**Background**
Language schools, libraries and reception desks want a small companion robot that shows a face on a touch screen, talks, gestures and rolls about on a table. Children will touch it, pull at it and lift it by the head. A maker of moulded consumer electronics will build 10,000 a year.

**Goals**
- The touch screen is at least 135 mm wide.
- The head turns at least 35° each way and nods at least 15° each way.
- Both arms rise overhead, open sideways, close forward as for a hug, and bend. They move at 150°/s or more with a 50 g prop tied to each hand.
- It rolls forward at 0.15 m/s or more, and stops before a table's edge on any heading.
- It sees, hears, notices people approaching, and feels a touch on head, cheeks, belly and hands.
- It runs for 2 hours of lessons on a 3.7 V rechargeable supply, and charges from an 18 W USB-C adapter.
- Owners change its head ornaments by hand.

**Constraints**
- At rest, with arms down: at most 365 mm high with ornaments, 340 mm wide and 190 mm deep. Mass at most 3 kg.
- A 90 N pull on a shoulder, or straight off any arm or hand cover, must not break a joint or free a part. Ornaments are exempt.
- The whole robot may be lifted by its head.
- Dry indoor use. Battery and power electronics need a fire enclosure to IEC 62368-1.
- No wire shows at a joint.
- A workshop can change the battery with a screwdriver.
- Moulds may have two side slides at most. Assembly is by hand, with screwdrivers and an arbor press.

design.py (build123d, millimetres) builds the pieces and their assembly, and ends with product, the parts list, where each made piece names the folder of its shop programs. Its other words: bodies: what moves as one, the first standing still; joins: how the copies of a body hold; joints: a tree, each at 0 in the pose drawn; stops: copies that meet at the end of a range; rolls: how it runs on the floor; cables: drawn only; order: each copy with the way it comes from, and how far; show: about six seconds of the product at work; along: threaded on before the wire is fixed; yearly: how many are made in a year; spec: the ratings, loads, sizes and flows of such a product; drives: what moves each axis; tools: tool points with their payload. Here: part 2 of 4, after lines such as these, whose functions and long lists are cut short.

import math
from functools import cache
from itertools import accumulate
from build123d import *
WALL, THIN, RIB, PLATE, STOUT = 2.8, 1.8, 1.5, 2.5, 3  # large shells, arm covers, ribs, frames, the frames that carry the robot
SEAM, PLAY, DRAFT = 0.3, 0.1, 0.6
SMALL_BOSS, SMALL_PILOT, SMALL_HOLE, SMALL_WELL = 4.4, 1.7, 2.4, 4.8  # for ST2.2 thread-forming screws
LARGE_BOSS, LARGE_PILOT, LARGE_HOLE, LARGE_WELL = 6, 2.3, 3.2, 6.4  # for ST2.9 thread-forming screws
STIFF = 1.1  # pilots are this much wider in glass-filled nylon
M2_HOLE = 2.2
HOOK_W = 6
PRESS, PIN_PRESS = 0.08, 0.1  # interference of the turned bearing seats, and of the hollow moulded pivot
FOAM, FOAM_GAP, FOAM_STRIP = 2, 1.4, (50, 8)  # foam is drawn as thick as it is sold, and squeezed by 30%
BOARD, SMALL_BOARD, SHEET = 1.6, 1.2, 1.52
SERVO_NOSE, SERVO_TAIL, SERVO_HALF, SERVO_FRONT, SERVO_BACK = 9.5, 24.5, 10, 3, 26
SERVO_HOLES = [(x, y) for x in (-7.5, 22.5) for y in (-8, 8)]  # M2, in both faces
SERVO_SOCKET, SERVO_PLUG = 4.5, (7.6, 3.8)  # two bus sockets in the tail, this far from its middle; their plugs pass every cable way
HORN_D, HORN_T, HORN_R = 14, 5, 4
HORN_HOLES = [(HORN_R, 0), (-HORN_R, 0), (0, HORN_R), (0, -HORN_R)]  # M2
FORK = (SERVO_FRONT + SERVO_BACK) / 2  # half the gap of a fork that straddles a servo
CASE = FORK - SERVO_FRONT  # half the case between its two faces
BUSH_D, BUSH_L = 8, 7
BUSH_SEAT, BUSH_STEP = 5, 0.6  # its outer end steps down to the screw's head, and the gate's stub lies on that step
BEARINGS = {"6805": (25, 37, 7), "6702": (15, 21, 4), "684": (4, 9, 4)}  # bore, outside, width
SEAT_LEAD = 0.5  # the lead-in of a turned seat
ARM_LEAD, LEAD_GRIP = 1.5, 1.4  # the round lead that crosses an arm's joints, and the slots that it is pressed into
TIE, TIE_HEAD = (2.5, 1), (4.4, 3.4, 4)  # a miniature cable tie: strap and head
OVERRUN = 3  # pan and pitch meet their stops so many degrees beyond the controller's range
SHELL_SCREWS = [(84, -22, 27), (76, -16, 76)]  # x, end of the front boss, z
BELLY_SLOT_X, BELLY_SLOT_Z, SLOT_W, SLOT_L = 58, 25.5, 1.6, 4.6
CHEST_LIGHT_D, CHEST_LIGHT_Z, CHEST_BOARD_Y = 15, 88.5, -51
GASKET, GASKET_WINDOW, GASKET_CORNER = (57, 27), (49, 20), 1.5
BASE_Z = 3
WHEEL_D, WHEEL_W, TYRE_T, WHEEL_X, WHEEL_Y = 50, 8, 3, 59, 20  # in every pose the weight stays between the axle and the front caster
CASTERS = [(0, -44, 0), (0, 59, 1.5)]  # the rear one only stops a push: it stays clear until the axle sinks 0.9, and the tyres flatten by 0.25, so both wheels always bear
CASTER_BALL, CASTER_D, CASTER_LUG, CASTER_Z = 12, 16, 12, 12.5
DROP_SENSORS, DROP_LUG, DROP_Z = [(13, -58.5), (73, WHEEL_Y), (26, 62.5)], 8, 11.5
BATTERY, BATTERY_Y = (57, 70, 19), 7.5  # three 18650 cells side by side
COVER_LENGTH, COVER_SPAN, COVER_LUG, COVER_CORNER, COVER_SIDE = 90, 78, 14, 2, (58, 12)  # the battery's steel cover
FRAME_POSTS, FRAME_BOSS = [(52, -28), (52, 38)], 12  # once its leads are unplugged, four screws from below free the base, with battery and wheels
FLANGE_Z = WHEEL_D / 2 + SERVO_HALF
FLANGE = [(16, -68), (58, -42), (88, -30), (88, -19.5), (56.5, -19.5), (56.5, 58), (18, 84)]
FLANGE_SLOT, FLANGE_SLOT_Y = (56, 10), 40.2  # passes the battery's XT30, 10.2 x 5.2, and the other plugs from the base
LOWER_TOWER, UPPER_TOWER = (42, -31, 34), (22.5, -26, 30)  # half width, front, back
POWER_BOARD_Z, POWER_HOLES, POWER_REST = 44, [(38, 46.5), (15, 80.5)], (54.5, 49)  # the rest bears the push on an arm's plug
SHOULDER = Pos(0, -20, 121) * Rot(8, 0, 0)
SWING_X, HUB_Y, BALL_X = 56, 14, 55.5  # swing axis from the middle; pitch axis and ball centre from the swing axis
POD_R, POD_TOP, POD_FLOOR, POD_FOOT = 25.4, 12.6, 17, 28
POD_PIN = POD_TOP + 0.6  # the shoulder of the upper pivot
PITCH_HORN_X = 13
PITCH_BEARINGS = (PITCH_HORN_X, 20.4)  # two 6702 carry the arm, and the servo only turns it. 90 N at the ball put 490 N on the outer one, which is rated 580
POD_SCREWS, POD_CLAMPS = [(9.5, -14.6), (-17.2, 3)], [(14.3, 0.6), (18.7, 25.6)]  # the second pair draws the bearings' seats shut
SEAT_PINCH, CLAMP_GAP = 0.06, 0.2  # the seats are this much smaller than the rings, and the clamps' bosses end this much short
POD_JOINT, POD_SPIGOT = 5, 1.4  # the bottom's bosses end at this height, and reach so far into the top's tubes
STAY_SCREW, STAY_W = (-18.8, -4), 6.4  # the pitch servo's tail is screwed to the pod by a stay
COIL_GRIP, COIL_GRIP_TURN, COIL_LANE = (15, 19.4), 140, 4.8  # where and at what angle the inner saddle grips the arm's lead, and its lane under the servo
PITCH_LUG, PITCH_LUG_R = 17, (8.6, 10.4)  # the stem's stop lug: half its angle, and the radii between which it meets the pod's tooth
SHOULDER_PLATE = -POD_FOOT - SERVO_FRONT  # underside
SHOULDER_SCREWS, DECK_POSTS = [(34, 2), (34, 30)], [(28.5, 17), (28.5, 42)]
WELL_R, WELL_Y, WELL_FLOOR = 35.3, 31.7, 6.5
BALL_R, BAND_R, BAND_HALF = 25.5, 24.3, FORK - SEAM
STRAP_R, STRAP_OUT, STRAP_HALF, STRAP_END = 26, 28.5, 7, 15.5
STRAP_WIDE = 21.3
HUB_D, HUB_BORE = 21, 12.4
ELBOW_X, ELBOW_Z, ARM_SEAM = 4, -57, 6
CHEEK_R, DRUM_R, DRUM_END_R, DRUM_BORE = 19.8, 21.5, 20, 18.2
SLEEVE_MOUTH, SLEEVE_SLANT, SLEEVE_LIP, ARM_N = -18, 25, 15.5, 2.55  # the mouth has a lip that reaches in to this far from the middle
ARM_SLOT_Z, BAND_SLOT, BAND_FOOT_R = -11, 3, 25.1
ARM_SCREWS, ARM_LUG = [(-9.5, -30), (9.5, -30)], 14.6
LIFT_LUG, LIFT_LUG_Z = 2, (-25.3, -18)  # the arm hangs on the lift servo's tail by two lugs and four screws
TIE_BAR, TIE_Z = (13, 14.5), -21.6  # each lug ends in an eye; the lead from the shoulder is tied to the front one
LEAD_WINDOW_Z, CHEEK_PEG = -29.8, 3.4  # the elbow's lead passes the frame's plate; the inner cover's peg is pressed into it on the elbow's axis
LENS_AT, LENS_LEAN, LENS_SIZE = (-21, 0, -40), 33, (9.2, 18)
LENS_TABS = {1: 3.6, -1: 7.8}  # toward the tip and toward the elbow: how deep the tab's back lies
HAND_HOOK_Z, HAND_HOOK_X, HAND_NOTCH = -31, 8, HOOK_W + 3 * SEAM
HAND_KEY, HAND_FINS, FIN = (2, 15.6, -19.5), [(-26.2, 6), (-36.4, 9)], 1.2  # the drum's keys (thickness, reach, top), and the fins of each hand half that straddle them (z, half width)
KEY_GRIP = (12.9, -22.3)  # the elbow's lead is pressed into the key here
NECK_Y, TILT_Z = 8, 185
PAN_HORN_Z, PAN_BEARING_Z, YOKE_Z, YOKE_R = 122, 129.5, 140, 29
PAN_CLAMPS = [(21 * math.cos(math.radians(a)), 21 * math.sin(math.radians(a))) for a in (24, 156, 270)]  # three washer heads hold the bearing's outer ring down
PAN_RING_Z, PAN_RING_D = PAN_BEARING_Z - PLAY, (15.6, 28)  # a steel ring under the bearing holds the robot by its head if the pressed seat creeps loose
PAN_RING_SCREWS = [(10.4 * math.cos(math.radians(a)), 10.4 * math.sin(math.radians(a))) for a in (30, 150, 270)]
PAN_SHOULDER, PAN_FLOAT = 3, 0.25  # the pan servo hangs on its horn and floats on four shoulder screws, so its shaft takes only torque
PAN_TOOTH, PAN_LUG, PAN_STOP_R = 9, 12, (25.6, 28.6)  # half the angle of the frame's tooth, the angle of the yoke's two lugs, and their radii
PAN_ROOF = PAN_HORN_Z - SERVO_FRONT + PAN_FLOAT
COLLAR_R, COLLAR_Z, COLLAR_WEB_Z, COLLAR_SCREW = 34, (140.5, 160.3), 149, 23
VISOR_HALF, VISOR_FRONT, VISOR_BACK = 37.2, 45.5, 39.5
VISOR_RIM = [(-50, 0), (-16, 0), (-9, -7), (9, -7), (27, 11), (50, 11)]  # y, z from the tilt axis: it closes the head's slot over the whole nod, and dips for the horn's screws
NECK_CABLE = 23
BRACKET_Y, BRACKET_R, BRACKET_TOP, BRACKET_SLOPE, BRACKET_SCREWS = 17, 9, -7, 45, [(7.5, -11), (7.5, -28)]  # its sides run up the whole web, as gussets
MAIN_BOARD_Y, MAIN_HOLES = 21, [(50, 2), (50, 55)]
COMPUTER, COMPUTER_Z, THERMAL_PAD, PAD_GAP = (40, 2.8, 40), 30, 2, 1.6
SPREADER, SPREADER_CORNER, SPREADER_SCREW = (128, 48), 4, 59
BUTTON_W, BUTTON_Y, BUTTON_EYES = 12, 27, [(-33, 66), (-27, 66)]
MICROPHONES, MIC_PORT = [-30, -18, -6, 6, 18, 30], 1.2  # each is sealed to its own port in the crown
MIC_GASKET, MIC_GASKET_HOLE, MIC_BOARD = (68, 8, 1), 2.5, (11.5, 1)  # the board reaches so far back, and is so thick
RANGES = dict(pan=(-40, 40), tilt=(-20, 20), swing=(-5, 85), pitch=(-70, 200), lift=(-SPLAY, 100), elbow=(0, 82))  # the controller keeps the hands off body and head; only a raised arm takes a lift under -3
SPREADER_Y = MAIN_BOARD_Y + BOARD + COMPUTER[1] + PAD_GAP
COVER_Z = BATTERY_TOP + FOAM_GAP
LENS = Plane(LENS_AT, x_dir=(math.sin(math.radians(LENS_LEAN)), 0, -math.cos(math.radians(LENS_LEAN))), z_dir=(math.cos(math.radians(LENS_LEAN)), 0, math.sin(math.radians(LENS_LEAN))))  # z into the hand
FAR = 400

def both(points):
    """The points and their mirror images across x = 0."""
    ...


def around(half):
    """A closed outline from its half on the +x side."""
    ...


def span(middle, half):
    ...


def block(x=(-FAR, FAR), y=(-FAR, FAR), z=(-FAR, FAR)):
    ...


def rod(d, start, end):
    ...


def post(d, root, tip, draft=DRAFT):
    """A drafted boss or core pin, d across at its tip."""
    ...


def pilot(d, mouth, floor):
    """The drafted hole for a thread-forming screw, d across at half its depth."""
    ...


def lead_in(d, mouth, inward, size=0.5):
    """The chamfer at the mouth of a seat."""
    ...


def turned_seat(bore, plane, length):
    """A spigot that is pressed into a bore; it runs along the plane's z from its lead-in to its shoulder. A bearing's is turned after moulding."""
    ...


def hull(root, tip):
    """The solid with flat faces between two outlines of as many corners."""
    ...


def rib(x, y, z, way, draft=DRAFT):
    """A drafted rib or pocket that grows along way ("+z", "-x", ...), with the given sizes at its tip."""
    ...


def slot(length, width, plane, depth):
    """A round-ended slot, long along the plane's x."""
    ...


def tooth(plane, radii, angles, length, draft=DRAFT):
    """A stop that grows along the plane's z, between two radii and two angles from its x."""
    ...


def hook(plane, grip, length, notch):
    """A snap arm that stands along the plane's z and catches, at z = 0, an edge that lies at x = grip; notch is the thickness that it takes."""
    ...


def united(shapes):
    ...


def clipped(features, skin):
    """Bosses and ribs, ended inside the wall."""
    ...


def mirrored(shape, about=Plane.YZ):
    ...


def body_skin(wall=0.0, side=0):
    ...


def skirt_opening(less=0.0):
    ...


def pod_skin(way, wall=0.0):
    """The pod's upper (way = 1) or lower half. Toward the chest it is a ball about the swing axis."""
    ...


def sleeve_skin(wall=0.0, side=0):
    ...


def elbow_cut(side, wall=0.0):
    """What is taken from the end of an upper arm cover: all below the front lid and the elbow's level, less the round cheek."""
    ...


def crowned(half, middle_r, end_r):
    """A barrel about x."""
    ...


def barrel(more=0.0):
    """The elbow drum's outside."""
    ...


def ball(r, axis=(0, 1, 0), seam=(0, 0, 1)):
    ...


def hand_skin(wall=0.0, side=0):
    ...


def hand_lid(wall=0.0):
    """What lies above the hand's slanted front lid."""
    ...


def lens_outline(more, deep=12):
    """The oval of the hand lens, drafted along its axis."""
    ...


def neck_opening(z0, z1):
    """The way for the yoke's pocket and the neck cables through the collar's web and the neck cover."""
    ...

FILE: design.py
def make_collar():
    low, high = COLLAR_Z
    web = COLLAR_WEB_Z + 1
    with BuildPart() as collar:
        with BuildSketch(Plane.XZ):
            with BuildLine():
                ThreePointArc((COLLAR_R - 0.9, low), (COLLAR_R - 0.3, low + 4), (COLLAR_R, web))
                ThreePointArc((COLLAR_R, web), (COLLAR_R - 0.15, high - 4), (COLLAR_R - 0.5, high))
                Polyline((COLLAR_R - 0.5, high), (COLLAR_R - 2.2, high), (COLLAR_R - 2.4, web + 1), (0, web + 1), (0, web - 1), (COLLAR_R - 2.7, web - 1), (COLLAR_R - 2.5, low), (COLLAR_R - 0.9, low))
            make_face()
        revolve(axis=Axis.Z)
        add(neck_opening(low, high), mode=Mode.SUBTRACT)
        add([rod(SMALL_HOLE, (x, 0, low), (x, 0, high)) for x in (COLLAR_SCREW, -COLLAR_SCREW)], mode=Mode.SUBTRACT)
    return collar.part


def visor_arcs(wall=0.0):
    return united([Pos(0, 0, TILT_Z) * crowned(VISOR_HALF + 1, r - wall, r - wall - 4) & block(y=(0, way * FAR)) for r, way in ((VISOR_FRONT, -1), (VISOR_BACK, 1))])


def visor(wall=0.0):
    """The trough under the head: its front and back are curved about the tilt axis. Above the axis its inside runs straight up."""
    half, top = VISOR_HALF - 0.3 - wall, TILT_Z + VISOR_RIM[-1][1] + 1
    trough = visor_arcs(wall) & rib(span(0, half), span(0, 60), (COLLAR_Z[1] + wall, TILT_Z), "-z")
    mouth = trough.faces().sort_by(Axis.Z)[-1].outer_wire()
    if wall:
        return trough.fuse(Solid.make_loft([mouth, Pos(0, 0, top - TILT_Z) * mouth.scale(1.004, about=(0, 0, TILT_Z))], ruled=True))
    return trough.fuse(visor_arcs() & rib(span(0, mouth.bounding_box().max.X - (top - TILT_Z) * math.tan(math.radians(DRAFT))), span(0, 60), (TILT_Z, top), "+z"))


VISOR_SCREW_Z = COLLAR_WEB_Z + 2 + THIN


def visor_top():
    outline = [*VISOR_RIM, (VISOR_RIM[-1][0], 40), (VISOR_RIM[0][0], 40)]
    return hull(*([(x, y, TILT_Z + z) for y, z in outline] for x in span(0, 60)))


def make_neck_cover():
    with BuildPart() as cover:
        add(visor())
        add([visor(WALL), visor_top()], mode=Mode.SUBTRACT)
        add([post(SMALL_WELL + 2 * RIB, (x, 0, COLLAR_Z[1] + 1), (x, 0, COLLAR_WEB_Z + 2)) for x in (COLLAR_SCREW, -COLLAR_SCREW)])
        add([post(SMALL_WELL, (x, 0, COLLAR_Z[1] + WALL + 1), (x, 0, VISOR_SCREW_Z)) for x in (COLLAR_SCREW, -COLLAR_SCREW)], mode=Mode.SUBTRACT)
        add([rod(SMALL_HOLE, (x, 0, COLLAR_WEB_Z), (x, 0, COLLAR_Z[1])) for x in (COLLAR_SCREW, -COLLAR_SCREW)], mode=Mode.SUBTRACT)
        add(neck_opening(COLLAR_WEB_Z, COLLAR_Z[1] + WALL + 0.5), mode=Mode.SUBTRACT)
    return cover.part


# ================================================================ Shoulder pod, from the swing axis
PITCH_RING_D, PITCH_RING_W = BEARINGS["6702"][1:]
COIL_ROOM = (PITCH_BEARINGS[0] + PITCH_RING_W + PLAY / 2, PITCH_BEARINGS[1] - PLAY / 2)  # between the bearings the arm's lead winds on to the stem
PITCH_STOP_X = PITCH_BEARINGS[1] + PITCH_RING_W + PLAY / 2


def pod_seats():
    """The seats of the two pitch bearings, the room between them and the hole for the hub. What is left between the seats is the shoulder of both outer rings."""
    along = lambda d, start, end: rod(d, (start, HUB_Y, 0), (end, HUB_Y, 0))
    return [along(PITCH_RING_D - SEAT_PINCH, PITCH_HORN_X - 2, COIL_ROOM[0]), along(PITCH_RING_D - 2, *COIL_ROOM), along(PITCH_RING_D - SEAT_PINCH, COIL_ROOM[1], PITCH_STOP_X),
            along(2 * (PITCH_LUG_R[1] + SEAM), PITCH_STOP_X, PITCH_STOP_X + 5)]


def saddles(way):
    """The ribs that hold the seats, in the upper (way = 1) or lower half; the outer one joins the end wall."""
    spans = [(PITCH_BEARINGS[0] + 0.4, COIL_ROOM[0] - 0.4), (COIL_ROOM[1] + SEAM, 30)]
    ends = (POD_JOINT - POD_SPIGOT + PLAY if way > 0 else 0.4, 0.4)  # the upper inner one ends with the clamp's tube
    return [rib(x, (POD_CLAMPS[0][1], 34), (way * z, way * 20), "-z" if way > 0 else "+z") for x, z in zip(spans, ends)]


def pitch_tooth():
    """It stands in the part of the turn that the stem's lug never sweeps."""
    low, high = RANGES["pitch"]
    angles = (180 - low + PITCH_LUG + OVERRUN, 540 - high - PITCH_LUG - OVERRUN)
    plane = Plane((PITCH_STOP_X, HUB_Y, 0), x_dir=(0, 1, 0), z_dir=(1, 0, 0))
    return tooth(plane, (PITCH_LUG_R[0] - 1, PITCH_LUG_R[1] + 0.8), angles, BALL_X - STRAP_OUT - SEAM - PITCH_STOP_X, 0).cut(rod(2 * PITCH_LUG_R[0], (0, HUB_Y, 0), (30, HUB_Y, 0)))


def pod_corner_core(more=0.0):
    """From below, it takes the lump out of the corner behind the seats"""
    x, y = POD_CLAMPS[1]
    return rib(span(x, 3.2 + more), span(y + 0.8, 1.1 + more), (-POD_FLOOR - 1, more - 5.5), "+z")


def pod_bowl():
    """The middle of the wall in the pod's ball-shaped foot."""
    return ball(POD_R - 1.6, (0, 0, 1), (1, 0, 0)) & rod(32, (0, 0, -10), (0, 0, -POD_FOOT))


@cache
def make_pod_bottom_left():
    root, under_servo = -POD_FLOOR - 5, -SERVO_HALF - 1
    (front_x, front_y), (rear_x, rear_y) = POD_CLAMPS
    tops = [*((x, y, POD_JOINT) for x, y in POD_SCREWS), *((x, y, POD_JOINT - CLAMP_GAP) for x, y in POD_CLAMPS), (*STAY_SCREW, -PLATE / 2)]
    with BuildPart() as pod:
        add(pod_skin(-1))
        add(ball(POD_R - 0.6, (0, 0, 1), (1, 0, 0)) & block(z=(-FAR, -POD_FLOOR)))
        add(post(HUB_BORE + 3.6, (0, 0, -POD_FLOOR - 1), (0, 0, -POD_FOOT), 1))
        add(pod_skin(-1, THIN), mode=Mode.SUBTRACT)
        add(ball(POD_R - 0.6 - THIN - 0.2, (0, 0, 1), (1, 0, 0)) & post(30, (0, 0, -POD_FLOOR + 2.5), (0, 0, -POD_FOOT), 1), mode=Mode.SUBTRACT)
        add(post(HUB_BORE, (0, 0, -POD_FLOOR), (0, 0, PLATE - POD_FOOT), 1), mode=Mode.SUBTRACT)
        ribs = [rib(x, span(HUB_Y, RIB / 2 - 0.1), (root, under_servo), "+z") for x in ((-25, COIL_LANE - ARM_LEAD), (COIL_LANE + ARM_LEAD, PITCH_HORN_X + 1))]  # the lead passes between these two
        ribs += [rib(span(PITCH_HORN_X - 0.9, RIB / 2 - 0.1), (-25, front_y), (root, -0.6), "+z")]  # keeps its loop off the servo
        ribs += [rib((-30, STAY_SCREW[0]), span(STAY_SCREW[1], RIB / 2 - 0.1), (root, -2), "+z"), rib((front_x + 1, rear_x + 3), (rear_y - 1.4, rear_y + 4), (root, -0.6), "+z")]
        bosses = [post(SMALL_BOSS - 0.2, (x, y, root), (x, y, z)) for x, y, z in tops]
        add(clipped([*ribs, *bosses, *saddles(-1)], pod_skin(-1, THIN / 2).fuse(pod_bowl(), block(z=(0, POD_TOP)))))
        add(pod_seats(), mode=Mode.SUBTRACT)
        add(pitch_tooth())
        add(Pos(*COIL_GRIP) * Rot(0, 0, COIL_GRIP_TURN) * rib(span(0, 3.4), span(0, LEAD_GRIP / 2), (THIN - POD_FLOOR + PLAY, -6), "-z"), mode=Mode.SUBTRACT)
        add(slot(SERVO_PLUG[0] + 2, SERVO_PLUG[1] + 1.4, Plane((-10.5, 4.5, -POD_FOOT), x_dir=(0.4, 1, 0), z_dir=(0, 0, 1)), 11), mode=Mode.SUBTRACT)  # the arm's cable comes in close to the axis
        add([pilot(SMALL_PILOT, (x, y, z), (x, y, z - 7)) for x, y, z in tops], mode=Mode.SUBTRACT)
        add(pod_corner_core(), mode=Mode.SUBTRACT)
        add([rod(M2_HOLE, (x, y, -POD_FOOT), (x, y, -POD_FOOT + PLATE)) for x, y in HORN_HOLES], mode=Mode.SUBTRACT)
    return pod.part


def make_pod_bottom_right():
    with BuildPart() as pod:
        add(mirrored(make_pod_bottom_left()))
    return pod.part


@cache
def make_pod_top_left():
    bore, outside, width = BEARINGS["684"]
    screws = POD_SCREWS + POD_CLAMPS
    with BuildPart() as pod:
        add(pod_skin(1))
        add(pod_skin(1, THIN), mode=Mode.SUBTRACT)
        tubes = [post(SMALL_WELL + 2, (x, y, POD_TOP), (x, y, POD_JOINT - POD_SPIGOT)) for x, y in screws]
        add(clipped([*tubes, *saddles(1)], pod_skin(1, THIN / 2)))
        add([rod(bore + 1.4, (0, 0, POD_TOP), (0, 0, POD_PIN)), rod(bore + PIN_PRESS, (0, 0, POD_TOP), (0, 0, POD_PIN + width - 0.3))])
        chamfer(pod.edges().sort_by(Axis.Z)[-1], 0.4)
        add(post(1.5, (0, 0, POD_TOP - 3), (0, 0, POD_PIN + 2)), mode=Mode.SUBTRACT)
        add(pod_seats(), mode=Mode.SUBTRACT)
        add([post(SMALL_WELL - 0.2, (x, y, POD_TOP + 1), (x, y, POD_JOINT + THIN)) for x, y in screws], mode=Mode.SUBTRACT)
        add([rod(SMALL_HOLE, (x, y, 0), (x, y, POD_TOP)) for x, y in screws], mode=Mode.SUBTRACT)
        add([post(SMALL_BOSS - PLAY, (x, y, 0), (x, y, POD_JOINT), 4) for x, y in screws], mode=Mode.SUBTRACT)
    return pod.part


def make_pod_top_right():
    with BuildPart() as pod:
        add(mirrored(make_pod_top_left()))
    return pod.part


STAY_FACE, STAY_HOLES = PITCH_HORN_X - SERVO_BACK, [(HUB_Y - x, z) for x, z in SERVO_HOLES[2:]]


def make_servo_stay():
    """A plate for the back of the pitch servo. Its ear is slotted, so that the bearings alone place the servo."""
    (x, y), (hole_y, hole_z) = STAY_SCREW, STAY_HOLES[1]
    with BuildPart() as stay:
        with BuildSketch(Plane.YZ.offset(STAY_FACE)):
            Polygon((hole_y - 2.2, -SERVO_HALF), (hole_y + 2.2, -SERVO_HALF), (y + STAY_W / 2, -PLATE), (y + STAY_W / 2, PLATE), (hole_y + 2.2, SERVO_HALF), (hole_y - 2.2, SERVO_HALF), align=None)
            with Locations(*STAY_HOLES):
                Circle(M2_HOLE / 2, mode=Mode.SUBTRACT)
        extrude(amount=-PLATE)
        add(rib((x - 2.4, STAY_FACE - PLATE), span(y, STAY_W / 2 - PLAY), span(0, PLATE / 2 - 0.03), "-x"))
        add(rib((x - 3, x + SMALL_HOLE / 2), span(y, SMALL_HOLE / 2), span(0, PLATE), "+x"), mode=Mode.SUBTRACT)
    return stay.part


# ================================================================ Shoulder ball and upper arm, from the ball's centre
HUB_END = PITCH_HORN_X - BALL_X
HUB_BEARINGS, HUB_SHOULDER = [x - BALL_X for x in PITCH_BEARINGS], PITCH_BEARINGS[1] + PITCH_RING_W - BALL_X
CAP_HOOK_X, CAP_GRIP = -8, STRAP_HALF - 1  # a cap's hooks lie in two notches of the fork's arm, which hold it along the arm
GROOVE = ARM_LEAD + 0.2  # its depth

def yoke_side_holes(side):
    """What crosses the yoke's pull: the notches for the caps' hooks; in front, the horn's screw holes; behind, the idler's eye and the lead's window."""
    notches = [block(span(CAP_HOOK_X, HOOK_W / 2 + 1.5 * PLAY), (side * (FORK - 1), side * (FORK + 4)), (way * CAP_GRIP, way * (STRAP_HALF + 1))) for way in (1, -1)]
    if side < 0:
        return [*notches, *(rod(M2_HOLE, (x, -FORK + 1, z), (x, -FORK - 4, z)) for x, z in HORN_HOLES)]
    return [*notches, rod(BUSH_D + 2 * PLAY, (0, FORK - 1, 0), (0, FORK + 4, 0)), block((HUB_END + PLATE + 0.4, HUB_BEARINGS[1] - 0.3), (4, 9), span(0, SERVO_PLUG[0] / 2 + SEAM))]


def fork_gap():
    """The room between the fork's arms; it is as wide as the servo at the inner edge of the horn."""
    half = FORK - (STRAP_R + 1 - STRAP_HALF) * math.tan(math.radians(DRAFT))
    return ball(STRAP_R, (1, 0, 0)) & rib((-STRAP_R - 1, STRAP_HALF + 1), span(0, half), span(0, 15), "-x")


def cable_groove(more=0.0):
    """The lead is pressed into it along the strap; toward the fork's eye it widens by its draft."""
    return ball(STRAP_R + GROOVE + more, (1, 0, 0)) & rib((-STRAP_OUT, STRAP_HALF + 1), (-more, FORK + GROOVE - PLAY + more), span(0, (LEAD_GRIP - PLAY) / 2 + more), "-x")


def make_shoulder_yoke():
    bore, outside, width = BEARINGS["6702"]
    eyes = rod(2 * STRAP_HALF - 0.25, (0, -20, 0), (0, 20, 0)).fuse(block(x=(-FAR, 0.8)))
    with BuildPart() as yoke:
        add(ball(STRAP_OUT, (1, 0, 0)) & rib((-STRAP_OUT - 1, -STRAP_END), span(0, STRAP_WIDE), span(0, STRAP_HALF - 0.15), "-x"))
        add(post(HUB_D - 0.1, (-STRAP_END - 5, 0, 0), (-STRAP_OUT, 0, 0), 1))
        add(rib((-STRAP_END - 0.5, STRAP_HALF), span(0, FORK + PLATE - 0.15), span(0, STRAP_HALF - 0.25), "+x") & eyes)
        add(rib((-STRAP_END - 0.5, STRAP_HALF), (FORK + 1, FORK + PLATE + 0.9), span(0, 2.4), "+x") & eyes)  # backs the groove
        add(fork_gap(), mode=Mode.SUBTRACT)
        add(post(bore + 1.6, (-STRAP_OUT + 1, 0, 0), (HUB_SHOULDER, 0, 0), 1))
        add(tooth(Plane((-STRAP_OUT, 0, 0), x_dir=(0, -1, 0), z_dir=(-1, 0, 0)), (bore / 2, PITCH_LUG_R[1]), span(0, PITCH_LUG), -STRAP_OUT - HUB_SHOULDER - SEAM, 0))
        add(turned_seat(bore, Plane((HUB_END, 0, 0), z_dir=(1, 0, 0)), HUB_SHOULDER - HUB_END))  # the outer bearing is pressed up to the shoulder, the inner one flush with the end
        add(post(HUB_BORE - 0.2, (-STRAP_R + 3, 0, 0), (HUB_END + PLATE, 0, 0), 0.8), mode=Mode.SUBTRACT)
        add([rod(M2_HOLE, (HUB_END, 0, z), (HUB_END + PLATE, 0, z)) for z in (HORN_R, -HORN_R)], mode=Mode.SUBTRACT)
        add([cable_groove(), *yoke_side_holes(1), *yoke_side_holes(-1)], mode=Mode.SUBTRACT)
    return yoke.part


CAP_RIM, CAP_R = FORK + 0.2, 20.4
CAP_CATCH = Plane((CAP_HOOK_X, FORK, 0), x_dir=(0, 0, 1), z_dir=(0, -1, 0))


def cap_notch():
    return rib((-30, -STRAP_END + SEAM), (FORK - 1, 30), span(0, STRAP_HALF + 2 * PLAY), "+y")


def make_ball_cap():
    """Drawn as the back cap."""
    with BuildPart() as cap:
        add(ball(BALL_R) & rod(2 * CAP_R, (0, CAP_RIM, 0), (0, 30, 0)))
        add(ball(BALL_R - 1.6), mode=Mode.SUBTRACT)
        stop = rib((STRAP_HALF + PLAY, STRAP_HALF + RIB), (CAP_RIM, 30), span(0, 3), "-y")
        add(clipped([stop, *(hook(CAP_CATCH, way * (CAP_GRIP + PLAY / 2), 14, PLATE) for way in (1, -1))], ball(BALL_R - 0.8)))
        add(cap_notch(), mode=Mode.SUBTRACT)
    return cap.part


BAND_BEND, BAND_END = 27, -25.3  # below this angle the inner band runs straight on into the sleeve


def band(r):
    """The inner band as a solid: a ball's zone, and its tangent."""
    turn = math.radians(BAND_BEND)
    down = Vector(math.sin(turn), 0, -math.cos(turn))
    straight = rod(2 * r, (0, 0, 0), down * 22)
    return ball(r, tuple(down), (math.cos(turn), 0, math.sin(turn))).fuse(straight)


def band_zone(way, less=0.0):
    """What the inner (way = -1) or outer band takes of the ball, drafted along its pull."""
    return rib((way * PLAY, way * 30), span(0, BAND_HALF - SEAM - less), (BAND_END + less if way < 0 else -8, 40), "+x" if way > 0 else "-x")


def band_slot():
    """The slot along the middle of the inner band, from the stem's level up to the outer band."""
    ends = [Plane((x, 0, BAND_R), x_dir=(0, 0, 1), z_dir=(1, 0, 0)) for x in (-BAND_R - 1, 0)]
    widths = (BAND_SLOT + 2 * BAND_R * math.tan(math.radians(DRAFT)), BAND_SLOT)
    return Solid.make_loft([slot(2 * BAND_R + width, width, end, 1).faces().sort_by(Axis.X)[0].outer_wire() for end, width in zip(ends, widths)], ruled=True)


def lift_screw_holes(side):
    """With the slot of the cable tie."""
    across = (side * (CASE - 0.5), side * (CASE + LIFT_LUG + 1))
    return [*(rod(M2_HOLE, (y, across[0], -x), (y, across[1], -x)) for x, y in SERVO_HOLES[2:]), block((TIE_BAR[0] - TIE[1] - SEAM, TIE_BAR[0]), across, span(TIE_Z, TIE[0] / 2 + 2 * PLAY))]


def lift_lug(side):
    """It grows from the band along the servo's face, and a web joins it to the cover's screw tube."""
    y, z = (side * (CASE + 0.2), side * (CASE + LIFT_LUG - 0.15)), ARM_SCREWS[0][1]
    lug = rib((-16, SERVO_HALF + 1), y, LIFT_LUG_Z, "+x", 0.5) & band(BAND_R - THIN / 2).fuse(block(x=(-SERVO_HALF - 0.5, FAR)))
    eye = rib((SERVO_HALF, TIE_BAR[1]), (side * (CASE + 0.25), side * (CASE + LIFT_LUG - 0.25)), span(TIE_Z, TIE[0] + 0.7), "+x")
    return [lug, eye, rib((ELBOW_X - FORK - 1, 0), (side * (CASE - 0.6), side * (CASE + 1.55)), (z + 2.4, -SERVO_TAIL - SEAM), "+x")]


def make_arm_frame():
    plate = (ELBOW_X - FORK - PLATE, ELBOW_X - FORK)
    side, top, tail = -SERVO_HALF - PLAY / 2, SERVO_NOSE + 2 * PLAY, -SERVO_TAIL - 2 * PLAY
    with BuildPart() as frame:
        add(band(BAND_R) & band_zone(-1))
        add([band(BAND_R - THIN), band_slot()], mode=Mode.SUBTRACT)
        add(rib((side, 5), span(0, 20), (-50, 0), "-x"), mode=Mode.SUBTRACT)
        ribs = [rib((-30, side), span(0, 8), span(z, RIB / 2), "+x") for z in (4, -10)] + [rib((-30, -3), span(0, 6), (top, top + RIB), "+x")]
        ribs += [rib((-30, plate[1] - PLAY), span(0, 7.2), (BAND_END + 0.4, -21.8), "+x")]  # ties the band to the plate
        add(clipped(ribs, band(BAND_R - THIN / 2)))
        with BuildSketch(Plane.YZ.offset(plate[0])):
            with Locations((0, ELBOW_Z)):
                Circle(9)
            Polygon((-9, ELBOW_Z), (9, ELBOW_Z), (9, -36), (7, -22), (-7, -22), (-9, -36), align=None)
        extrude(amount=PLATE)
        for y, z in ARM_SCREWS:
            way = math.copysign(1, y)
            add(post(SMALL_WELL + 2.4, (plate[0] + 1.5, y, z), (0, y, z)))
            add([block((-2, 0), (y, way * ARM_LUG), span(z, 3)), rib((plate[0] + 1.5, -1), (y, y + way * 3.8), span(z, 2.8), "-x")])
            add(rib((plate[0] + 1.5, -3), span(y - way, RIB / 2), (z + 3, tail), "+x"))
            add(post(SMALL_WELL - 0.1, (plate[0] - 1, y, z), (-2, y, z)), mode=Mode.SUBTRACT)
            add(rod(SMALL_HOLE, (-3, y, z), (1, y, z)), mode=Mode.SUBTRACT)
            add(lift_lug(way))
            add(lift_screw_holes(way), mode=Mode.SUBTRACT)
        with BuildSketch(Plane.YZ.offset(plate[0])):
            with Locations((0, ELBOW_Z)):
                Circle(CHEEK_PEG / 2)
                with Locations(*HORN_HOLES):
                    Circle(M2_HOLE / 2)
            with Locations((0, LEAD_WINDOW_Z)):  # the plug passes the window, and the lead is pressed down into the slot under it
                RectangleRounded(SERVO_PLUG[1] + 2 * SEAM, SERVO_PLUG[0] + 2 * SEAM, 0.5)
                Rectangle(LEAD_GRIP, SERVO_PLUG[0] + 1.4, align=(Align.CENTER, Align.MAX))
        extrude(amount=PLATE, mode=Mode.SUBTRACT)
    return frame.part


def outer_mouth():
    """What lies above the outer sleeve's mouth; the edge runs along the pull and looks slanted from the front."""
    points = [(-24, -17.5), (-21.5, -13), (-18, -9.5), (-14, -7.3), (-7, -5.7), (0, -5.3)]
    edge = Edge.make_spline([(0, y, z) for y, z in (*points, *((-y, z) for y, z in points[-2::-1]))])
    corners = [(0, 24, -17.5), (0, 24, 10), (0, -24, 10), (0, -24, -17.5)]
    return Solid.extrude(Face(Wire([edge, *(Edge.make_line(a, b) for a, b in zip(corners, corners[1:]))])), (35, 0, -0.5))


@cache
def make_outer_cover_left():
    with BuildPart() as room:
        add(sleeve_skin(THIN, 1))
        add(elbow_cut(1, THIN), mode=Mode.SUBTRACT)
    with BuildPart() as cover:
        add(sleeve_skin(0, 1))
        add([elbow_cut(1), room.part], mode=Mode.SUBTRACT)
        add((sleeve_skin(THIN / 2) & rib((15, 30), span(0, BAND_HALF - 0.2), (-9.2, -3), "-x", 0.5)).cut(ball(BALL_R - THIN, (1, 0, 0), (0, 1, 0))))  # the ledge that carries the band
        add(outer_mouth(), mode=Mode.SUBTRACT)
        add([ball(BALL_R + 0.6) & block(y=(way * BAND_HALF, way * FAR)) for way in (1, -1)], mode=Mode.SUBTRACT)
        crown = ball(BALL_R, (1, 0, 0), (0, 1, 0)).fuse(rod(2 * BAND_FOOT_R, (0, 0, -9), (0, 0, 0)))  # at its foot the band runs straight on into the sleeve
        add((crown & band_zone(1)).cut(ball(BALL_R - THIN, (1, 0, 0), (0, 1, 0)), block((-1, 15.5), z=(-FAR, 0))))
        add(Pos(ELBOW_X, 0, ELBOW_Z) * barrel(0.5), mode=Mode.SUBTRACT)
        inside = [post(SMALL_BOSS - 0.2, (30, y, z), (0, y, z)) for y, z in ARM_SCREWS]
        inside += [post(BUSH_D + 3.2, (32, 0, ELBOW_Z), (ELBOW_X + FORK + 0.2, 0, ELBOW_Z)), rib((SERVO_HALF + PLAY / 2, 30), span(0, 8), span(-18, RIB / 2), "-x")]
        add(clipped(inside, sleeve_skin(THIN / 2)))
        add(clipped([rib((SERVO_HALF + PLAY / 2, 30), span(0, 8), span(4, RIB / 2), "-x")], ball(BALL_R - THIN / 2)))
        add([pilot(SMALL_PILOT, (0, y, z), (9, y, z)) for y, z in ARM_SCREWS], mode=Mode.SUBTRACT)
        add(pilot(BUSH_D + 2 * PLAY, (ELBOW_X + FORK, 0, ELBOW_Z), (ELBOW_X + 22, 0, ELBOW_Z)), mode=Mode.SUBTRACT)
        add(slot(SLOT_L, SLOT_W, Plane((26.5, 0, ARM_SLOT_Z), x_dir=(0, 0, 1), z_dir=(1, 0, 0)), 3), mode=Mode.SUBTRACT)
    return cover.part


def make_outer_cover_right():
    with BuildPart() as cover:
        add(mirrored(make_outer_cover_left()))
    return cover.part


ARM_CATCH = Plane((0, 0, ARM_SCREWS[0][1]), x_dir=(0, 1, 0), z_dir=(1, 0, 0))


def inner_mouth(wall=0.0):
    """What lies above the inner sleeve's slanted mouth."""
    return Pos(0, 0, SLEEVE_MOUTH) * Rot(0, -SLEEVE_SLANT, 0) * block(z=(-wall, FAR))


@cache
def make_inner_cover_left():
    """Two hooks hold its top. A hollow peg on the elbow's axis centres its cheek, and keeps it from sliding along the arm."""
    plate = ELBOW_X - FORK - PLATE
    with BuildPart() as room:
        add(sleeve_skin(THIN, -1))
        add([elbow_cut(-1, THIN), inner_mouth(THIN).cut(rib((-25, 10), span(0, SLEEVE_LIP), (-40, 0), "-x"))], mode=Mode.SUBTRACT)
    with BuildPart() as cover:
        add(sleeve_skin(0, -1))
        add([elbow_cut(-1), inner_mouth()], mode=Mode.SUBTRACT)
        add(room.part, mode=Mode.SUBTRACT)
        add(post(2 * BALL_R + 0.8, (10, 0, 0), (-6, 0, 0)), mode=Mode.SUBTRACT)
        add(Pos(ELBOW_X, 0, ELBOW_Z) * barrel(0.5), mode=Mode.SUBTRACT)
        add(clipped([*(hook(ARM_CATCH, way * ARM_LUG, 18, 2) for way in (1, -1)), post(CHEEK_PEG + 0.4, (-25, 0, ELBOW_Z), (plate, 0, ELBOW_Z))], sleeve_skin(THIN / 2)))
        add(turned_seat(CHEEK_PEG, Plane((plate + PLATE - SEAM, 0, ELBOW_Z), z_dir=(-1, 0, 0)), PLATE - SEAM))
        add(post(1.4, (plate + PLATE, 0, ELBOW_Z), (plate - 5, 0, ELBOW_Z)), mode=Mode.SUBTRACT)
    return cover.part


def make_inner_cover_right():
    with BuildPart() as cover:
        add(mirrored(make_inner_cover_left()))
    return cover.part


# ================================================================ Forearm, from the elbow's centre
DRUM_WALL = (SERVO_HALF + 2 * PLAY, SERVO_HALF + 2)
HAND_CATCH = (SERVO_HALF + PLAY, 1.8)  # where a hand's hook catches the drum's wall, and the thickness that it takes


def hand_key(side):
    """It runs down the outside of a drum's wall; its edges are chamfered, and a slot takes the elbow's lead."""
    (thickness, reach, top), (grip_y, grip_z) = HAND_KEY, KEY_GRIP
    outline = around([(thickness / 2, DRUM_WALL[0] + 1), (thickness / 2, reach - 0.5), (thickness / 2 - 0.5, reach)])
    key = hull(*([(x, side * y, z) for x, y in outline] for z in (HAND_HOOK_Z - 6.1, top)))
    return key.cut(block(y=(side * (grip_y - ARM_LEAD / 2), side * FAR), z=span(grip_z, LEAD_GRIP / 2)))


def make_elbow_drum():
    inner, outer = DRUM_WALL
    with BuildPart() as drum:
        add(barrel())
        add(block((CASE, BAND_HALF), span(0, outer - 0.6), (-SERVO_TAIL - 2, -14)))
        add(post(2 * DRUM_BORE - 0.4, (-BAND_HALF - 1, 0, 0), (CASE, 0, 0)), mode=Mode.SUBTRACT)
        add([rib((-BAND_HALF - 1, CASE), span(0, inner + 0.6), (-25, -10), "+x"), rib((-BAND_HALF - 1, -6), span(0, KEY_GRIP[0] + ARM_LEAD / 2 + PLAY), (-25, -8), "+x")], mode=Mode.SUBTRACT)  # room for the servo, and beside it, under the hand's lid, for the lead
        for way in (1, -1):  # two walls beside the servo: drafted one way inside, and both ways from the parting outside
            add(rib((-CASE + 0.5, BAND_HALF - 0.4), (way * (inner + 0.15), way * (outer - 0.55)), (HAND_HOOK_Z - 6.5, -14.5), "-x"))
            add([rib((0, end), (way * (inner + 0.8), way * (outer - 0.2)), (HAND_HOOK_Z - 6.1, -14.5), toward) for end, toward in ((-CASE + 0.5, "-x"), (BAND_HALF - 0.4, "+x"))])
        add(rib((-CASE + 0.5, BAND_HALF - 0.4), span(0, inner + 0.9), (HAND_HOOK_Z - 6.5, HAND_HOOK_Z - 5.3), "-x"))  # ties the walls, so that a pull on the hand doesn't spread them
        add([rib((way * HAND_HOOK_X, way * 20), span(0, 20), span(HAND_HOOK_Z, HAND_NOTCH / 2), "-x" if way > 0 else "+x", 1) for way in (1, -1)], mode=Mode.SUBTRACT)
        add([hand_key(1), hand_key(-1)])
        add([rod(M2_HOLE, (CASE, y, -x), (BAND_HALF, y, -x)) for x, y in SERVO_HOLES], mode=Mode.SUBTRACT)
        add(rod(BUSH_D + 2 * PLAY, (CASE, 0, 0), (BAND_HALF, 0, 0)), mode=Mode.SUBTRACT)
    return drum.part


def hand_catch(side):
    return Plane((0, side * HAND_CATCH[0], HAND_HOOK_Z), x_dir=(1, 0, 0), z_dir=(0, -side, 0))


def hand_fins(side):
    """They take every sideways load and twist off the hooks, which then only hold the half on."""
    toward, (thickness, reach, top) = "-y" if side > 0 else "+y", HAND_KEY
    notch = rib(span(0, (thickness + PLAY) / 2), (side * DRUM_WALL[0], side * (reach + 2 * PLAY)), (-FAR, 0), "+y" if side > 0 else "-y")
    fins = [rib(span(0, half), (side * (DRUM_WALL[1] + 2 * PLAY), side * 28), span(z, FIN / 2 - PLAY), toward).cut(notch) for z, half in HAND_FINS]
    return fins if side > 0 else [fin.cut(hand_lid(THIN / 2)) for fin in fins]


def hand_half(side):
    """The back (side = 1) or front half of the left hand."""
    with BuildPart() as hand:
        add(hand_skin(0, side))
        add(block(z=(-SEAM, FAR)) if side > 0 else hand_lid(), mode=Mode.SUBTRACT)
        add(hand_skin(THIN, side) if side > 0 else hand_skin(THIN, side).cut(hand_lid(THIN)), mode=Mode.SUBTRACT)
        add([rod(2 * CHEEK_R + 1, (-30, 0, 0), (30, 0, 0)), barrel(0.3), lens_outline(PLAY)], mode=Mode.SUBTRACT)
        shelves = [LENS * rib((way * (LENS_SIZE[0] + 0.8), way * 25), (side * 0.5, side * 28), (back + 0.04, back + 1.3), "-y" if side > 0 else "+y", 0.5) for way, back in LENS_TABS.items()]
        add(clipped([*(hook(hand_catch(side), way * HAND_HOOK_X, 20, HAND_CATCH[1]) for way in (1, -1)), *shelves, *hand_fins(side)], hand_skin(THIN / 2)))
    return hand.part


@cache
def make_hand_front_left():
    return hand_half(-1)


@cache
def make_hand_back_left():
    return hand_half(1)


def make_hand_front_right():
    with BuildPart() as hand:
        add(mirrored(make_hand_front_left()))
    return hand.part


def make_hand_back_right():
    with BuildPart() as hand:
        add(mirrored(make_hand_back_left()))
    return hand.part


def lens_skin(wall=0.0):
    """The hand's skin as the lens sees it."""
    return LENS.location.inverse() * hand_skin(wall)


def make_hand_lens():
    with BuildPart() as lens:
        add(lens_skin() & LENS.location.inverse() * lens_outline(PLAY / 2))
        add(lens_skin(PLATE), mode=Mode.SUBTRACT)
        add([lens_skin(THIN + PLAY) & block((way * (LENS_SIZE[0] - 1.8), way * (LENS_SIZE[0] + 2.6)), span(0, 4), (-5, back)) for way, back in LENS_TABS.items()])  # trapped between the hand's wall and its shelves
    return lens.part


def cored_post(x, y, foot, top, plane=Plane.XY, d=LARGE_PILOT):
    """A tall boss for an ST2.9 screw, and the two pins that core it from both ends."""
    boss = post(LARGE_BOSS + 0.6, (x, y, foot + 1), (x, y, top), 1)
    pins = [post(3.4, (x, y, foot - 1), (x, y, top - 10.5), 1), pilot(d, (x, y, top), (x, y, top - 9))]
    return plane * boss, [plane * pin for pin in pins]


def wheel_cradle(side):
    """The walls and saddles that hold a wheel servo; the torso frame closes them."""
    floor, seat = BASE_Z + 1, WHEEL_D / 2 - SERVO_HALF
    back, front = WHEEL_X - SERVO_BACK - PLAY, WHEEL_X - SERVO_FRONT + PLAY
    nose, tail = -SERVO_NOSE - PLAY, SERVO_TAIL + PLAY  # ahead of the axle
    lean = 0.15  # the walls' draft at the servo's foot
    walls = [((back - RIB - lean, back - lean), (nose - RIB - lean, tail + RIB + lean), 29), ((back - RIB, front - 1), (nose - RIB - lean, nose - lean), 29),
             ((back - RIB, back + 5), (tail + lean, tail + RIB + lean), 29), ((front - 5, front + RIB), (tail + lean, tail + RIB + lean), 29),
             ((front + lean, front + RIB + lean), (11, tail + RIB + lean), 29),
             ((back - 1, front - 1), span(-3, RIB / 2), seat), ((back - 1, front + 1), span(18, RIB / 2), seat)]
    return [rib((side * x[0], side * x[1]), (WHEEL_Y - y[0], WHEEL_Y - y[1]), (floor, top), "+z") for x, y, top in walls]


def drop_places():
    """Each sensor's screw, with x toward its eye; those beside the wheels lie along them."""
    return [Pos(x, y, DROP_Z) * Rot(0, 0, 90 if y == WHEEL_Y else 180 * (x < 0)) * Pos(-DROP_LUG, 0, 0) for x, y in both(DROP_SENSORS)]


def drop_screws():
    return [tuple(place.position) for place in drop_places()]


def caster_screws():
    return [(x + way * CASTER_LUG, y, z + CASTER_Z) for x, y, z in CASTERS for way in (1, -1)]


COVER_SCREWS = [(0, BATTERY_Y + way * COVER_SPAN / 2) for way in (1, -1)]


def make_base_plate():
    floor = BASE_Z + STOUT
    half_w, half_l = BATTERY[0] / 2 + 2 * PLAY, BATTERY[1] / 2 + 2 * PLAY
    posts = [cored_post(x, y, BASE_Z, COVER_Z) for x, y in COVER_SCREWS]
    with BuildPart() as base:
        extrude(Pos(0, 0, BASE_Z) * skirt_opening(0.4), amount=STOUT, dir=(0, 0, 1))
        add(Solid.make_loft([(Pos(0, 0, z) * skirt_opening(less)).outer_wire() for z, less in ((floor - 1, 1), (floor + 5, 1.12))], ruled=True)
            .cut(Solid.make_loft([(Pos(0, 0, z) * skirt_opening(less)).outer_wire() for z, less in ((floor - 2, 3.2), (floor + 6, 3.04))], ruled=True), block(span(0, DROP_SENSORS[0][0] + 7)), block(y=(0, FAR))))  # the rim, ahead of the wheels
        add([boss for boss, pins in posts] + wheel_cradle(1) + wheel_cradle(-1))
        for x, y in both(FRAME_POSTS):
            add(post(LARGE_WELL + 2 * RIB, (x, y, floor - 1), (x, y, FLANGE_Z)))
            add([post(LARGE_WELL, (x, y, BASE_Z), (x, y, FLANGE_Z - WALL)), rod(LARGE_HOLE, (x, y, floor), (x, y, FLANGE_Z))], mode=Mode.SUBTRACT)
        for x, y in both([(1, 1), (1, -1)]):  # the battery bay's corners
            add(rib((x * 16, x * (half_w + RIB)), (BATTERY_Y + y * half_l, BATTERY_Y + y * (half_l + RIB)), (floor - 1, floor + 9), "+z"))
            add(rib((x * half_w, x * (half_w + RIB)), (BATTERY_Y + y * (half_l - 2.5), BATTERY_Y + y * (half_l + RIB)), (floor - 1, floor + 9), "+z"))
        add([post(SMALL_BOSS, (x, y, floor - 1), (x, y, z)) for x, y, z in drop_screws() + caster_screws()])
        add([pin for boss, pins in posts for pin in pins] + [pilot(SMALL_PILOT, (x, y, z), (x, y, BASE_Z + 1.3)) for x, y, z in drop_screws() + caster_screws()], mode=Mode.SUBTRACT)
        with BuildSketch(Plane.XY.offset(BASE_Z)):
            with Locations(*both([(WHEEL_X + WHEEL_W / 2, WHEEL_Y)])):
                RectangleRounded(WHEEL_W + 2, 35, 3)
            with Locations(*((x, y) for x, y, z in CASTERS)):
                Circle(CASTER_D / 2 + 2 * PLAY)
            with Locations(*(place * Pos(DROP_LUG, 0, -DROP_Z) for place in drop_places())):
                RectangleRounded(7, 5, 1)
            with Locations(*both(DROP_SENSORS[:1])):  # the front windows are open to the edge
                Rectangle(7, 5, align=(Align.CENTER, Align.MAX))
        extrude(amount=STOUT, mode=Mode.SUBTRACT)
    return base.part


def tower(wall=0.0):
    """The torso frame's two storeys; the ledge between them leans with the shoulders."""
    foot = FLANGE_Z - 1 if wall else FLANGE_Z + 1
    lower, upper = (rib(span(0, half - wall), (front + wall, back - wall), (foot, top), "+z") for (half, front, back), top in ((LOWER_TOWER, 101), (UPPER_TOWER, PAN_ROOF + PLATE - min(wall, PLATE))))
    return (lower & SHOULDER * block(z=(-FAR, SHOULDER_PLATE - wall))).fuse(upper)


def shoulder_screws():
    """Where the four upright screws of the shoulder frame pierce the ledge."""
    return [(SHOULDER * Pos(x, y, SHOULDER_PLATE)).position for x, y in both(SHOULDER_SCREWS)]


PAN_SERVO = Plane((0, NECK_Y, PAN_HORN_Z), x_dir=(0, -1, 0), z_dir=(0, 0, 1)).location
SHOULDER_SEAT, PAN_LEAD = 3.5, 0.3


def make_torso_frame():
    bore, outside, width = BEARINGS["6805"]
    flange, roof, mouth = FLANGE_Z + STOUT, PAN_ROOF, PAN_BEARING_Z + width
    lug_x, lug_y, lug_z = SHELL_SCREWS[0]
    with BuildPart() as frame:
        with BuildSketch(Plane.XY.offset(FLANGE_Z)):
            Polygon(*around(FLANGE), align=None)
            with Locations((0, FLANGE_SLOT_Y)):
                SlotOverall(*FLANGE_SLOT, mode=Mode.SUBTRACT)
        extrude(amount=STOUT)
        add(tower())
        add(tower(STOUT), mode=Mode.SUBTRACT)
        add([post(LARGE_BOSS, (p.X, p.Y, p.Z - 1), (p.X, p.Y, p.Z - 10)) for p in shoulder_screws()])
        add([post(d, (x, NECK_Y + y, roof + 1), (x, NECK_Y + y, mouth)) for d, x, y in [(outside + 3.6, 0, 0), *((LARGE_BOSS, x, y) for x, y in PAN_CLAMPS)]])
        add(tooth(Plane((0, NECK_Y, roof + 1), x_dir=(0, -1, 0)), span(sum(PAN_STOP_R) / 2, STOUT / 2 + 0.15), span(0, PAN_TOOTH + 0.35), YOKE_Z - 0.4 - roof - 1))  # the pan stop, and its web
        add(rib(span(0, PLATE / 2), (NECK_Y - PAN_STOP_R[0] - 1, NECK_Y + PAN_CLAMPS[2][1] - 2), (roof + 1, mouth - 0.5), "+z"))
        add([post(d, (x, y, flange - 1), (x, y, POWER_BOARD_Z)) for d, places in ((SMALL_BOSS, POWER_HOLES), (STOUT, [POWER_REST])) for x, y in both(places)])
        add([post(LARGE_BOSS, (x, y, flange - 1), (x, y, FLANGE_Z + FRAME_BOSS)) for x, y in both(FRAME_POSTS)])
        for side in (1, -1):
            add(rib(span(side * lug_x, 3.8), (lug_y + 0.05, lug_y + PLATE - 0.15), (lug_z - 4, FLANGE_Z + 1), "-z"))
            add(slot(10 + LARGE_HOLE, LARGE_HOLE, Plane((side * lug_x, lug_y - 1, lug_z - 5), x_dir=(0, 0, 1), z_dir=(0, 1, 0)), 5), mode=Mode.SUBTRACT)
            add(rib((side * (LOWER_TOWER[0] - 1), side * 80), span(-27.5, RIB / 2), (flange - 1, flange + 6), "+z"))
            add(rib(span(side * 14, RIB / 2), (-62, LOWER_TOWER[1] + 1), (flange - 1, flange + 6), "+z"))
        add(rod(outside, (0, NECK_Y, PAN_BEARING_Z), (0, NECK_Y, mouth)), mode=Mode.SUBTRACT)  # bored H7 for the 6805
        add(post(outside - 3, (0, NECK_Y, PAN_BEARING_Z + 1), (0, NECK_Y, roof + PLATE)), mode=Mode.SUBTRACT)
        add(lead_in(outside, (0, NECK_Y, mouth), (0, 0, -1), PAN_LEAD), mode=Mode.SUBTRACT)
        add([pilot(STIFF * LARGE_PILOT, (x, NECK_Y + y, mouth), (x, NECK_Y + y, mouth - 11)) for x, y in PAN_CLAMPS], mode=Mode.SUBTRACT)
        add([PAN_SERVO * rod(d, (x, y, -SERVO_FRONT), (x, y, 0)) for d, x, y in [(HORN_D + 3, 0, 0), *((PAN_SHOULDER + 2 * PLAY, x, y) for x, y in SERVO_HOLES)]], mode=Mode.SUBTRACT)
        add([pilot(STIFF * LARGE_PILOT, p + Vector(0, 0, 1), p - Vector(0, 0, 8.5)) for p in shoulder_screws()], mode=Mode.SUBTRACT)
        add([pilot(STIFF * SMALL_PILOT, (x, y, POWER_BOARD_Z), (x, y, POWER_BOARD_Z - 7.2)) for x, y in both(POWER_HOLES)], mode=Mode.SUBTRACT)
        add([pilot(STIFF * LARGE_PILOT, (x, y, FLANGE_Z), (x, y, FLANGE_Z + FRAME_BOSS - 1.2)) for x, y in both(FRAME_POSTS)], mode=Mode.SUBTRACT)
    return frame.part

def make_shoulder_frame():
    top, gap = SHOULDER_PLATE + PLATE, UPPER_TOWER[0] + 2
    posts = [cored_post(x, y, SHOULDER_PLATE, WELL_FLOOR, d=STIFF * LARGE_PILOT) for x, y in both(DECK_POSTS)]
    with BuildPart() as frame:
        with BuildSketch(Plane.XY.offset(SHOULDER_PLATE)) as outline:
            Polygon(*around([(0, 60), (gap, 60), (gap, -10.5), (SWING_X + 11.5, -10.5), (SWING_X + 11.5, 27), (40, 50), (32, 68), (0, 68)]), align=None)
            for side in (1, -1):
                with Locations((side * SWING_X, 0)):
                    Circle(HORN_D / 2 + 1, mode=Mode.SUBTRACT)
                    with Locations(*((y, x) for x, y in SERVO_HOLES)):
                        Circle(M2_HOLE / 2, mode=Mode.SUBTRACT)
        extrude(amount=PLATE)
        add([boss for boss, pins in posts])
        add([rib(span(side * DECK_POSTS[0][0], RIB / 2), (DECK_POSTS[0][1], DECK_POSTS[1][1]), (top - 1, top + 14), "+z") for side in (1, -1)])
        add(rib(span(0, 28), span(64, RIB / 2), (top - 1, top + 5), "+z"))
        for p, (x, y) in zip(shoulder_screws(), both(SHOULDER_SCREWS)):  # level seats for the upright screws
            add(post(6.4, (x, y + 0.4, top - 1), (x, y + 0.4, top + 3)) & SHOULDER.inverse() * block(z=(0, p.Z + SHOULDER_SEAT)))
            add(rod(LARGE_HOLE + 0.4, (x, y + 0.25, SHOULDER_PLATE), (x, y + 0.25, top + 3)), mode=Mode.SUBTRACT)
        add([pin for boss, pins in posts for pin in pins], mode=Mode.SUBTRACT)
    return frame.part


TILT_SERVO = Plane((FORK, 0, TILT_Z), x_dir=(0, 0, -1), z_dir=(1, 0, 0)).location
TILT_SCREWS = [(-CASE - 2.1, y, TILT_Z - x) for x, y in SERVO_HOLES[2:]]


def tilt_screw_holes():
    return [rod(d, (x, y, z), (x + deep, y, z)) for x, y, z in TILT_SCREWS for d, deep in ((M2_HOLE, 2.6), (4.6, -2))]


def make_neck_yoke():
    bore, outside, width = BEARINGS["6805"]
    top, seat, rim = YOKE_Z + PLATE, TILT_Z - SERVO_TAIL, TILT_Z - HORN_D / 2 - 2
    shoulder, r = PAN_BEARING_Z + width, (bore + PRESS) / 2  # the seat is turned after moulding
    with BuildPart() as yoke:
        with BuildSketch(Plane.XZ):
            Polygon((0, PAN_HORN_Z), (7.6, PAN_HORN_Z), (7.7, PAN_RING_Z), (r - SEAT_LEAD / 2, PAN_RING_Z), (r, PAN_RING_Z + SEAT_LEAD), (r, shoulder), (r + 1.5, shoulder), (r + 1.6, YOKE_Z),
                    (YOKE_R, YOKE_Z), (YOKE_R, top), (9.95, top), (9.8, PAN_RING_Z + PLATE), (HUB_BORE / 2 + 0.1, PAN_RING_Z + PLATE), (HUB_BORE / 2, PAN_HORN_Z + PLATE), (0, PAN_HORN_Z + PLATE), align=None)
        revolve(axis=Axis.Z)
        pocket = rib(span(0, CASE + 2), span(0, SERVO_HALF + 2.2), (top, rim), "+z").cut(rib(span(0, CASE - 0.1), span(0, SERVO_HALF + 0.02), (top, rim + 1), "-z"))
        add(pocket.cut(rib(span(0, 4), (5, 20), (top + 6, rim + 1), "-z")))
        add([rib((x * 9, x * (CASE + 1)), (y * 7.5, y * (SERVO_HALF + 1)), (top, seat), "+z") for x, y in both([(1, 1), (1, -1)])])
        stop = PAN_TOOTH + RANGES["pan"][1] + OVERRUN
        add([tooth(Plane((0, 0, YOKE_Z), x_dir=(0, -1, 0), z_dir=(0, 0, -1)), PAN_STOP_R, span(side * (stop + PAN_LUG / 2), PAN_LUG / 2), YOKE_Z - shoulder) for side in (1, -1)])
        add([post(SMALL_BOSS, (x, 0, top), (x, 0, COLLAR_WEB_Z)) for x in (COLLAR_SCREW, -COLLAR_SCREW)])
        add([post(SMALL_BOSS - 0.4, (x, y, PAN_RING_Z + 1), (x, y, PAN_RING_Z + 7.4)) for x, y in PAN_RING_SCREWS])  # inside the bearing's seat
        add([pilot(STIFF * SMALL_PILOT, (x, y, PAN_RING_Z), (x, y, PAN_RING_Z + 6)) for x, y in PAN_RING_SCREWS], mode=Mode.SUBTRACT)
        add([pilot(STIFF * SMALL_PILOT, (x, 0, top - 0.5), (x, 0, COLLAR_WEB_Z)) for x in (COLLAR_SCREW, -COLLAR_SCREW)], mode=Mode.SUBTRACT)
        add([rod(M2_HOLE, (x, y, PAN_HORN_Z), (x, y, PAN_HORN_Z + PLATE)) for x, y in HORN_HOLES], mode=Mode.SUBTRACT)
        add([rod(10, (x, y, YOKE_Z), (x, y, top)) for x, y in PAN_CLAMPS], mode=Mode.SUBTRACT)  # these pass the bearing's screws and their driver
        add([slot(24, 14, Plane((0, NECK_CABLE + 8, YOKE_Z), x_dir=(0, 1, 0), z_dir=(0, 0, 1)), PLATE), *tilt_screw_holes()], mode=Mode.SUBTRACT)  # the neck cables are laid in from the rim
    return yoke.part


def make_neck_ring():
    bore, outside = PAN_RING_D
    with BuildPart() as ring:
        with BuildSketch():
            Circle(outside / 2)
            Circle(bore / 2, mode=Mode.SUBTRACT)
            with Locations(*PAN_RING_SCREWS):
                Circle(SMALL_HOLE / 2, mode=Mode.SUBTRACT)
        extrude(amount=SHEET)
    return ring.part


def make_wheel():
    rim = WHEEL_D / 2 - TYRE_T
    with BuildPart() as wheel:
        with BuildSketch(Plane.XZ):
            Polygon((0, 0), (rim, 0), (rim - 0.25, WHEEL_W), (rim - 1.8, WHEEL_W), (rim - 2.05, PLATE), (0, PLATE), align=None)
        revolve(axis=Axis.Z)
        add([Rot(0, 0, 60 * k) * rib((8, rim - 1), span(0, RIB / 2), (1, WHEEL_W - 1.5), "+z") for k in range(6)])
        with Locations(*((x, y, PLATE) for x, y in HORN_HOLES)):
            Hole(M2_HOLE / 2)
    return wheel.part


def make_tyre():
    rim = WHEEL_D / 2 - TYRE_T
    with BuildPart() as tyre:
        with BuildSketch(Plane.XZ):
            with BuildLine():
                Polyline((WHEEL_D / 2 - 1, 0), (rim, 0), (rim - 0.25, WHEEL_W), (WHEEL_D / 2 - 1, WHEEL_W))
                ThreePointArc((WHEEL_D / 2 - 1, WHEEL_W), (WHEEL_D / 2, WHEEL_W / 2), (WHEEL_D / 2 - 1, 0))
            make_face()
        revolve(axis=Axis.Z)
    return tyre.part


def make_idler_bush():
    with BuildPart() as bush:
        Cylinder(BUSH_D / 2, BUSH_L - BUSH_STEP, align=(Align.CENTER, Align.CENTER, Align.MIN))
        chamfer(bush.edges().sort_by(Axis.Z)[0], 0.4)
        Cylinder(BUSH_SEAT / 2, BUSH_L, align=(Align.CENTER, Align.CENTER, Align.MIN))
        Hole(2.7 / 2)
    return bush.part


COVER_HALF = BATTERY[0] / 2 + 0.5  # between the cover's sides


def make_battery_cover():
    length, depth = COVER_SIDE
    with BuildPart() as cover:
        with BuildSketch(Plane.XZ) as channel:
            Polygon(*around([(0, 0), (COVER_HALF, 0), (COVER_HALF, -depth), (COVER_HALF + SHEET, -depth), (COVER_HALF + SHEET, SHEET), (0, SHEET)]), align=None)
            fillet([v for v in channel.vertices() if abs(v.X) > 1 and v.Y > SHEET / 2], 2 * SHEET)
            fillet([v for v in channel.vertices() if abs(abs(v.X) - COVER_HALF) < 0.01 and abs(v.Y) < 0.01], SHEET)
        extrude(amount=length / 2, both=True)
        with BuildSketch():
            RectangleRounded(COVER_LUG, COVER_LENGTH, COVER_CORNER)
            with GridLocations(0, COVER_SPAN, 1, 2):
                Circle(LARGE_HOLE / 2, mode=Mode.SUBTRACT)
        extrude(amount=SHEET)
    return cover.part


def make_speaker_gasket():
    with BuildPart() as gasket:
        with BuildSketch():
            RectangleRounded(*GASKET, GASKET_CORNER)
            RectangleRounded(*GASKET_WINDOW, GASKET_CORNER, mode=Mode.SUBTRACT)
        extrude(amount=FOAM)
    return gasket.part


def make_microphone_gasket():
    length, width, thickness = MIC_GASKET
    with BuildPart() as gasket:
        with BuildSketch():
            RectangleRounded(length, width, GASKET_CORNER)
            with Locations(*((x, 0) for x in MICROPHONES)):
                Circle(MIC_GASKET_HOLE / 2, mode=Mode.SUBTRACT)
        extrude(amount=thickness)
    return gasket.part


def make_chest_diffuser():
    axis = lambda y: (0, y, CHEST_LIGHT_Z)
    with BuildPart() as diffuser:
        add(post(CHEST_LIGHT_D - 0.2, axis(CHEST_BOARD_Y - 1), axis(-68)) & body_skin(0, -1))
        add(post(CHEST_LIGHT_D + 1.6, axis(CHEST_BOARD_Y), axis(-68)) & body_skin(WALL + PLAY, -1))
        add(post(CHEST_LIGHT_D - 3, axis(CHEST_BOARD_Y + 1), axis(-68)) & body_skin(THIN, -1), mode=Mode.SUBTRACT)
    return diffuser.part


# ================================================================ Inside the head
def carrier_bosses():
    """The small bosses on the carrier's back, as (x, tip, z)."""
    return [*((x, MAIN_BOARD_Y, z) for x, z in [*both(MAIN_HOLES), *BUTTON_EYES]), *((x, BRACKET_Y, z) for x, z in both(BRACKET_SCREWS)), *((x, SPREADER_Y, z) for x, z in both([(SPREADER_SCREW, COMPUTER_Z)]))]
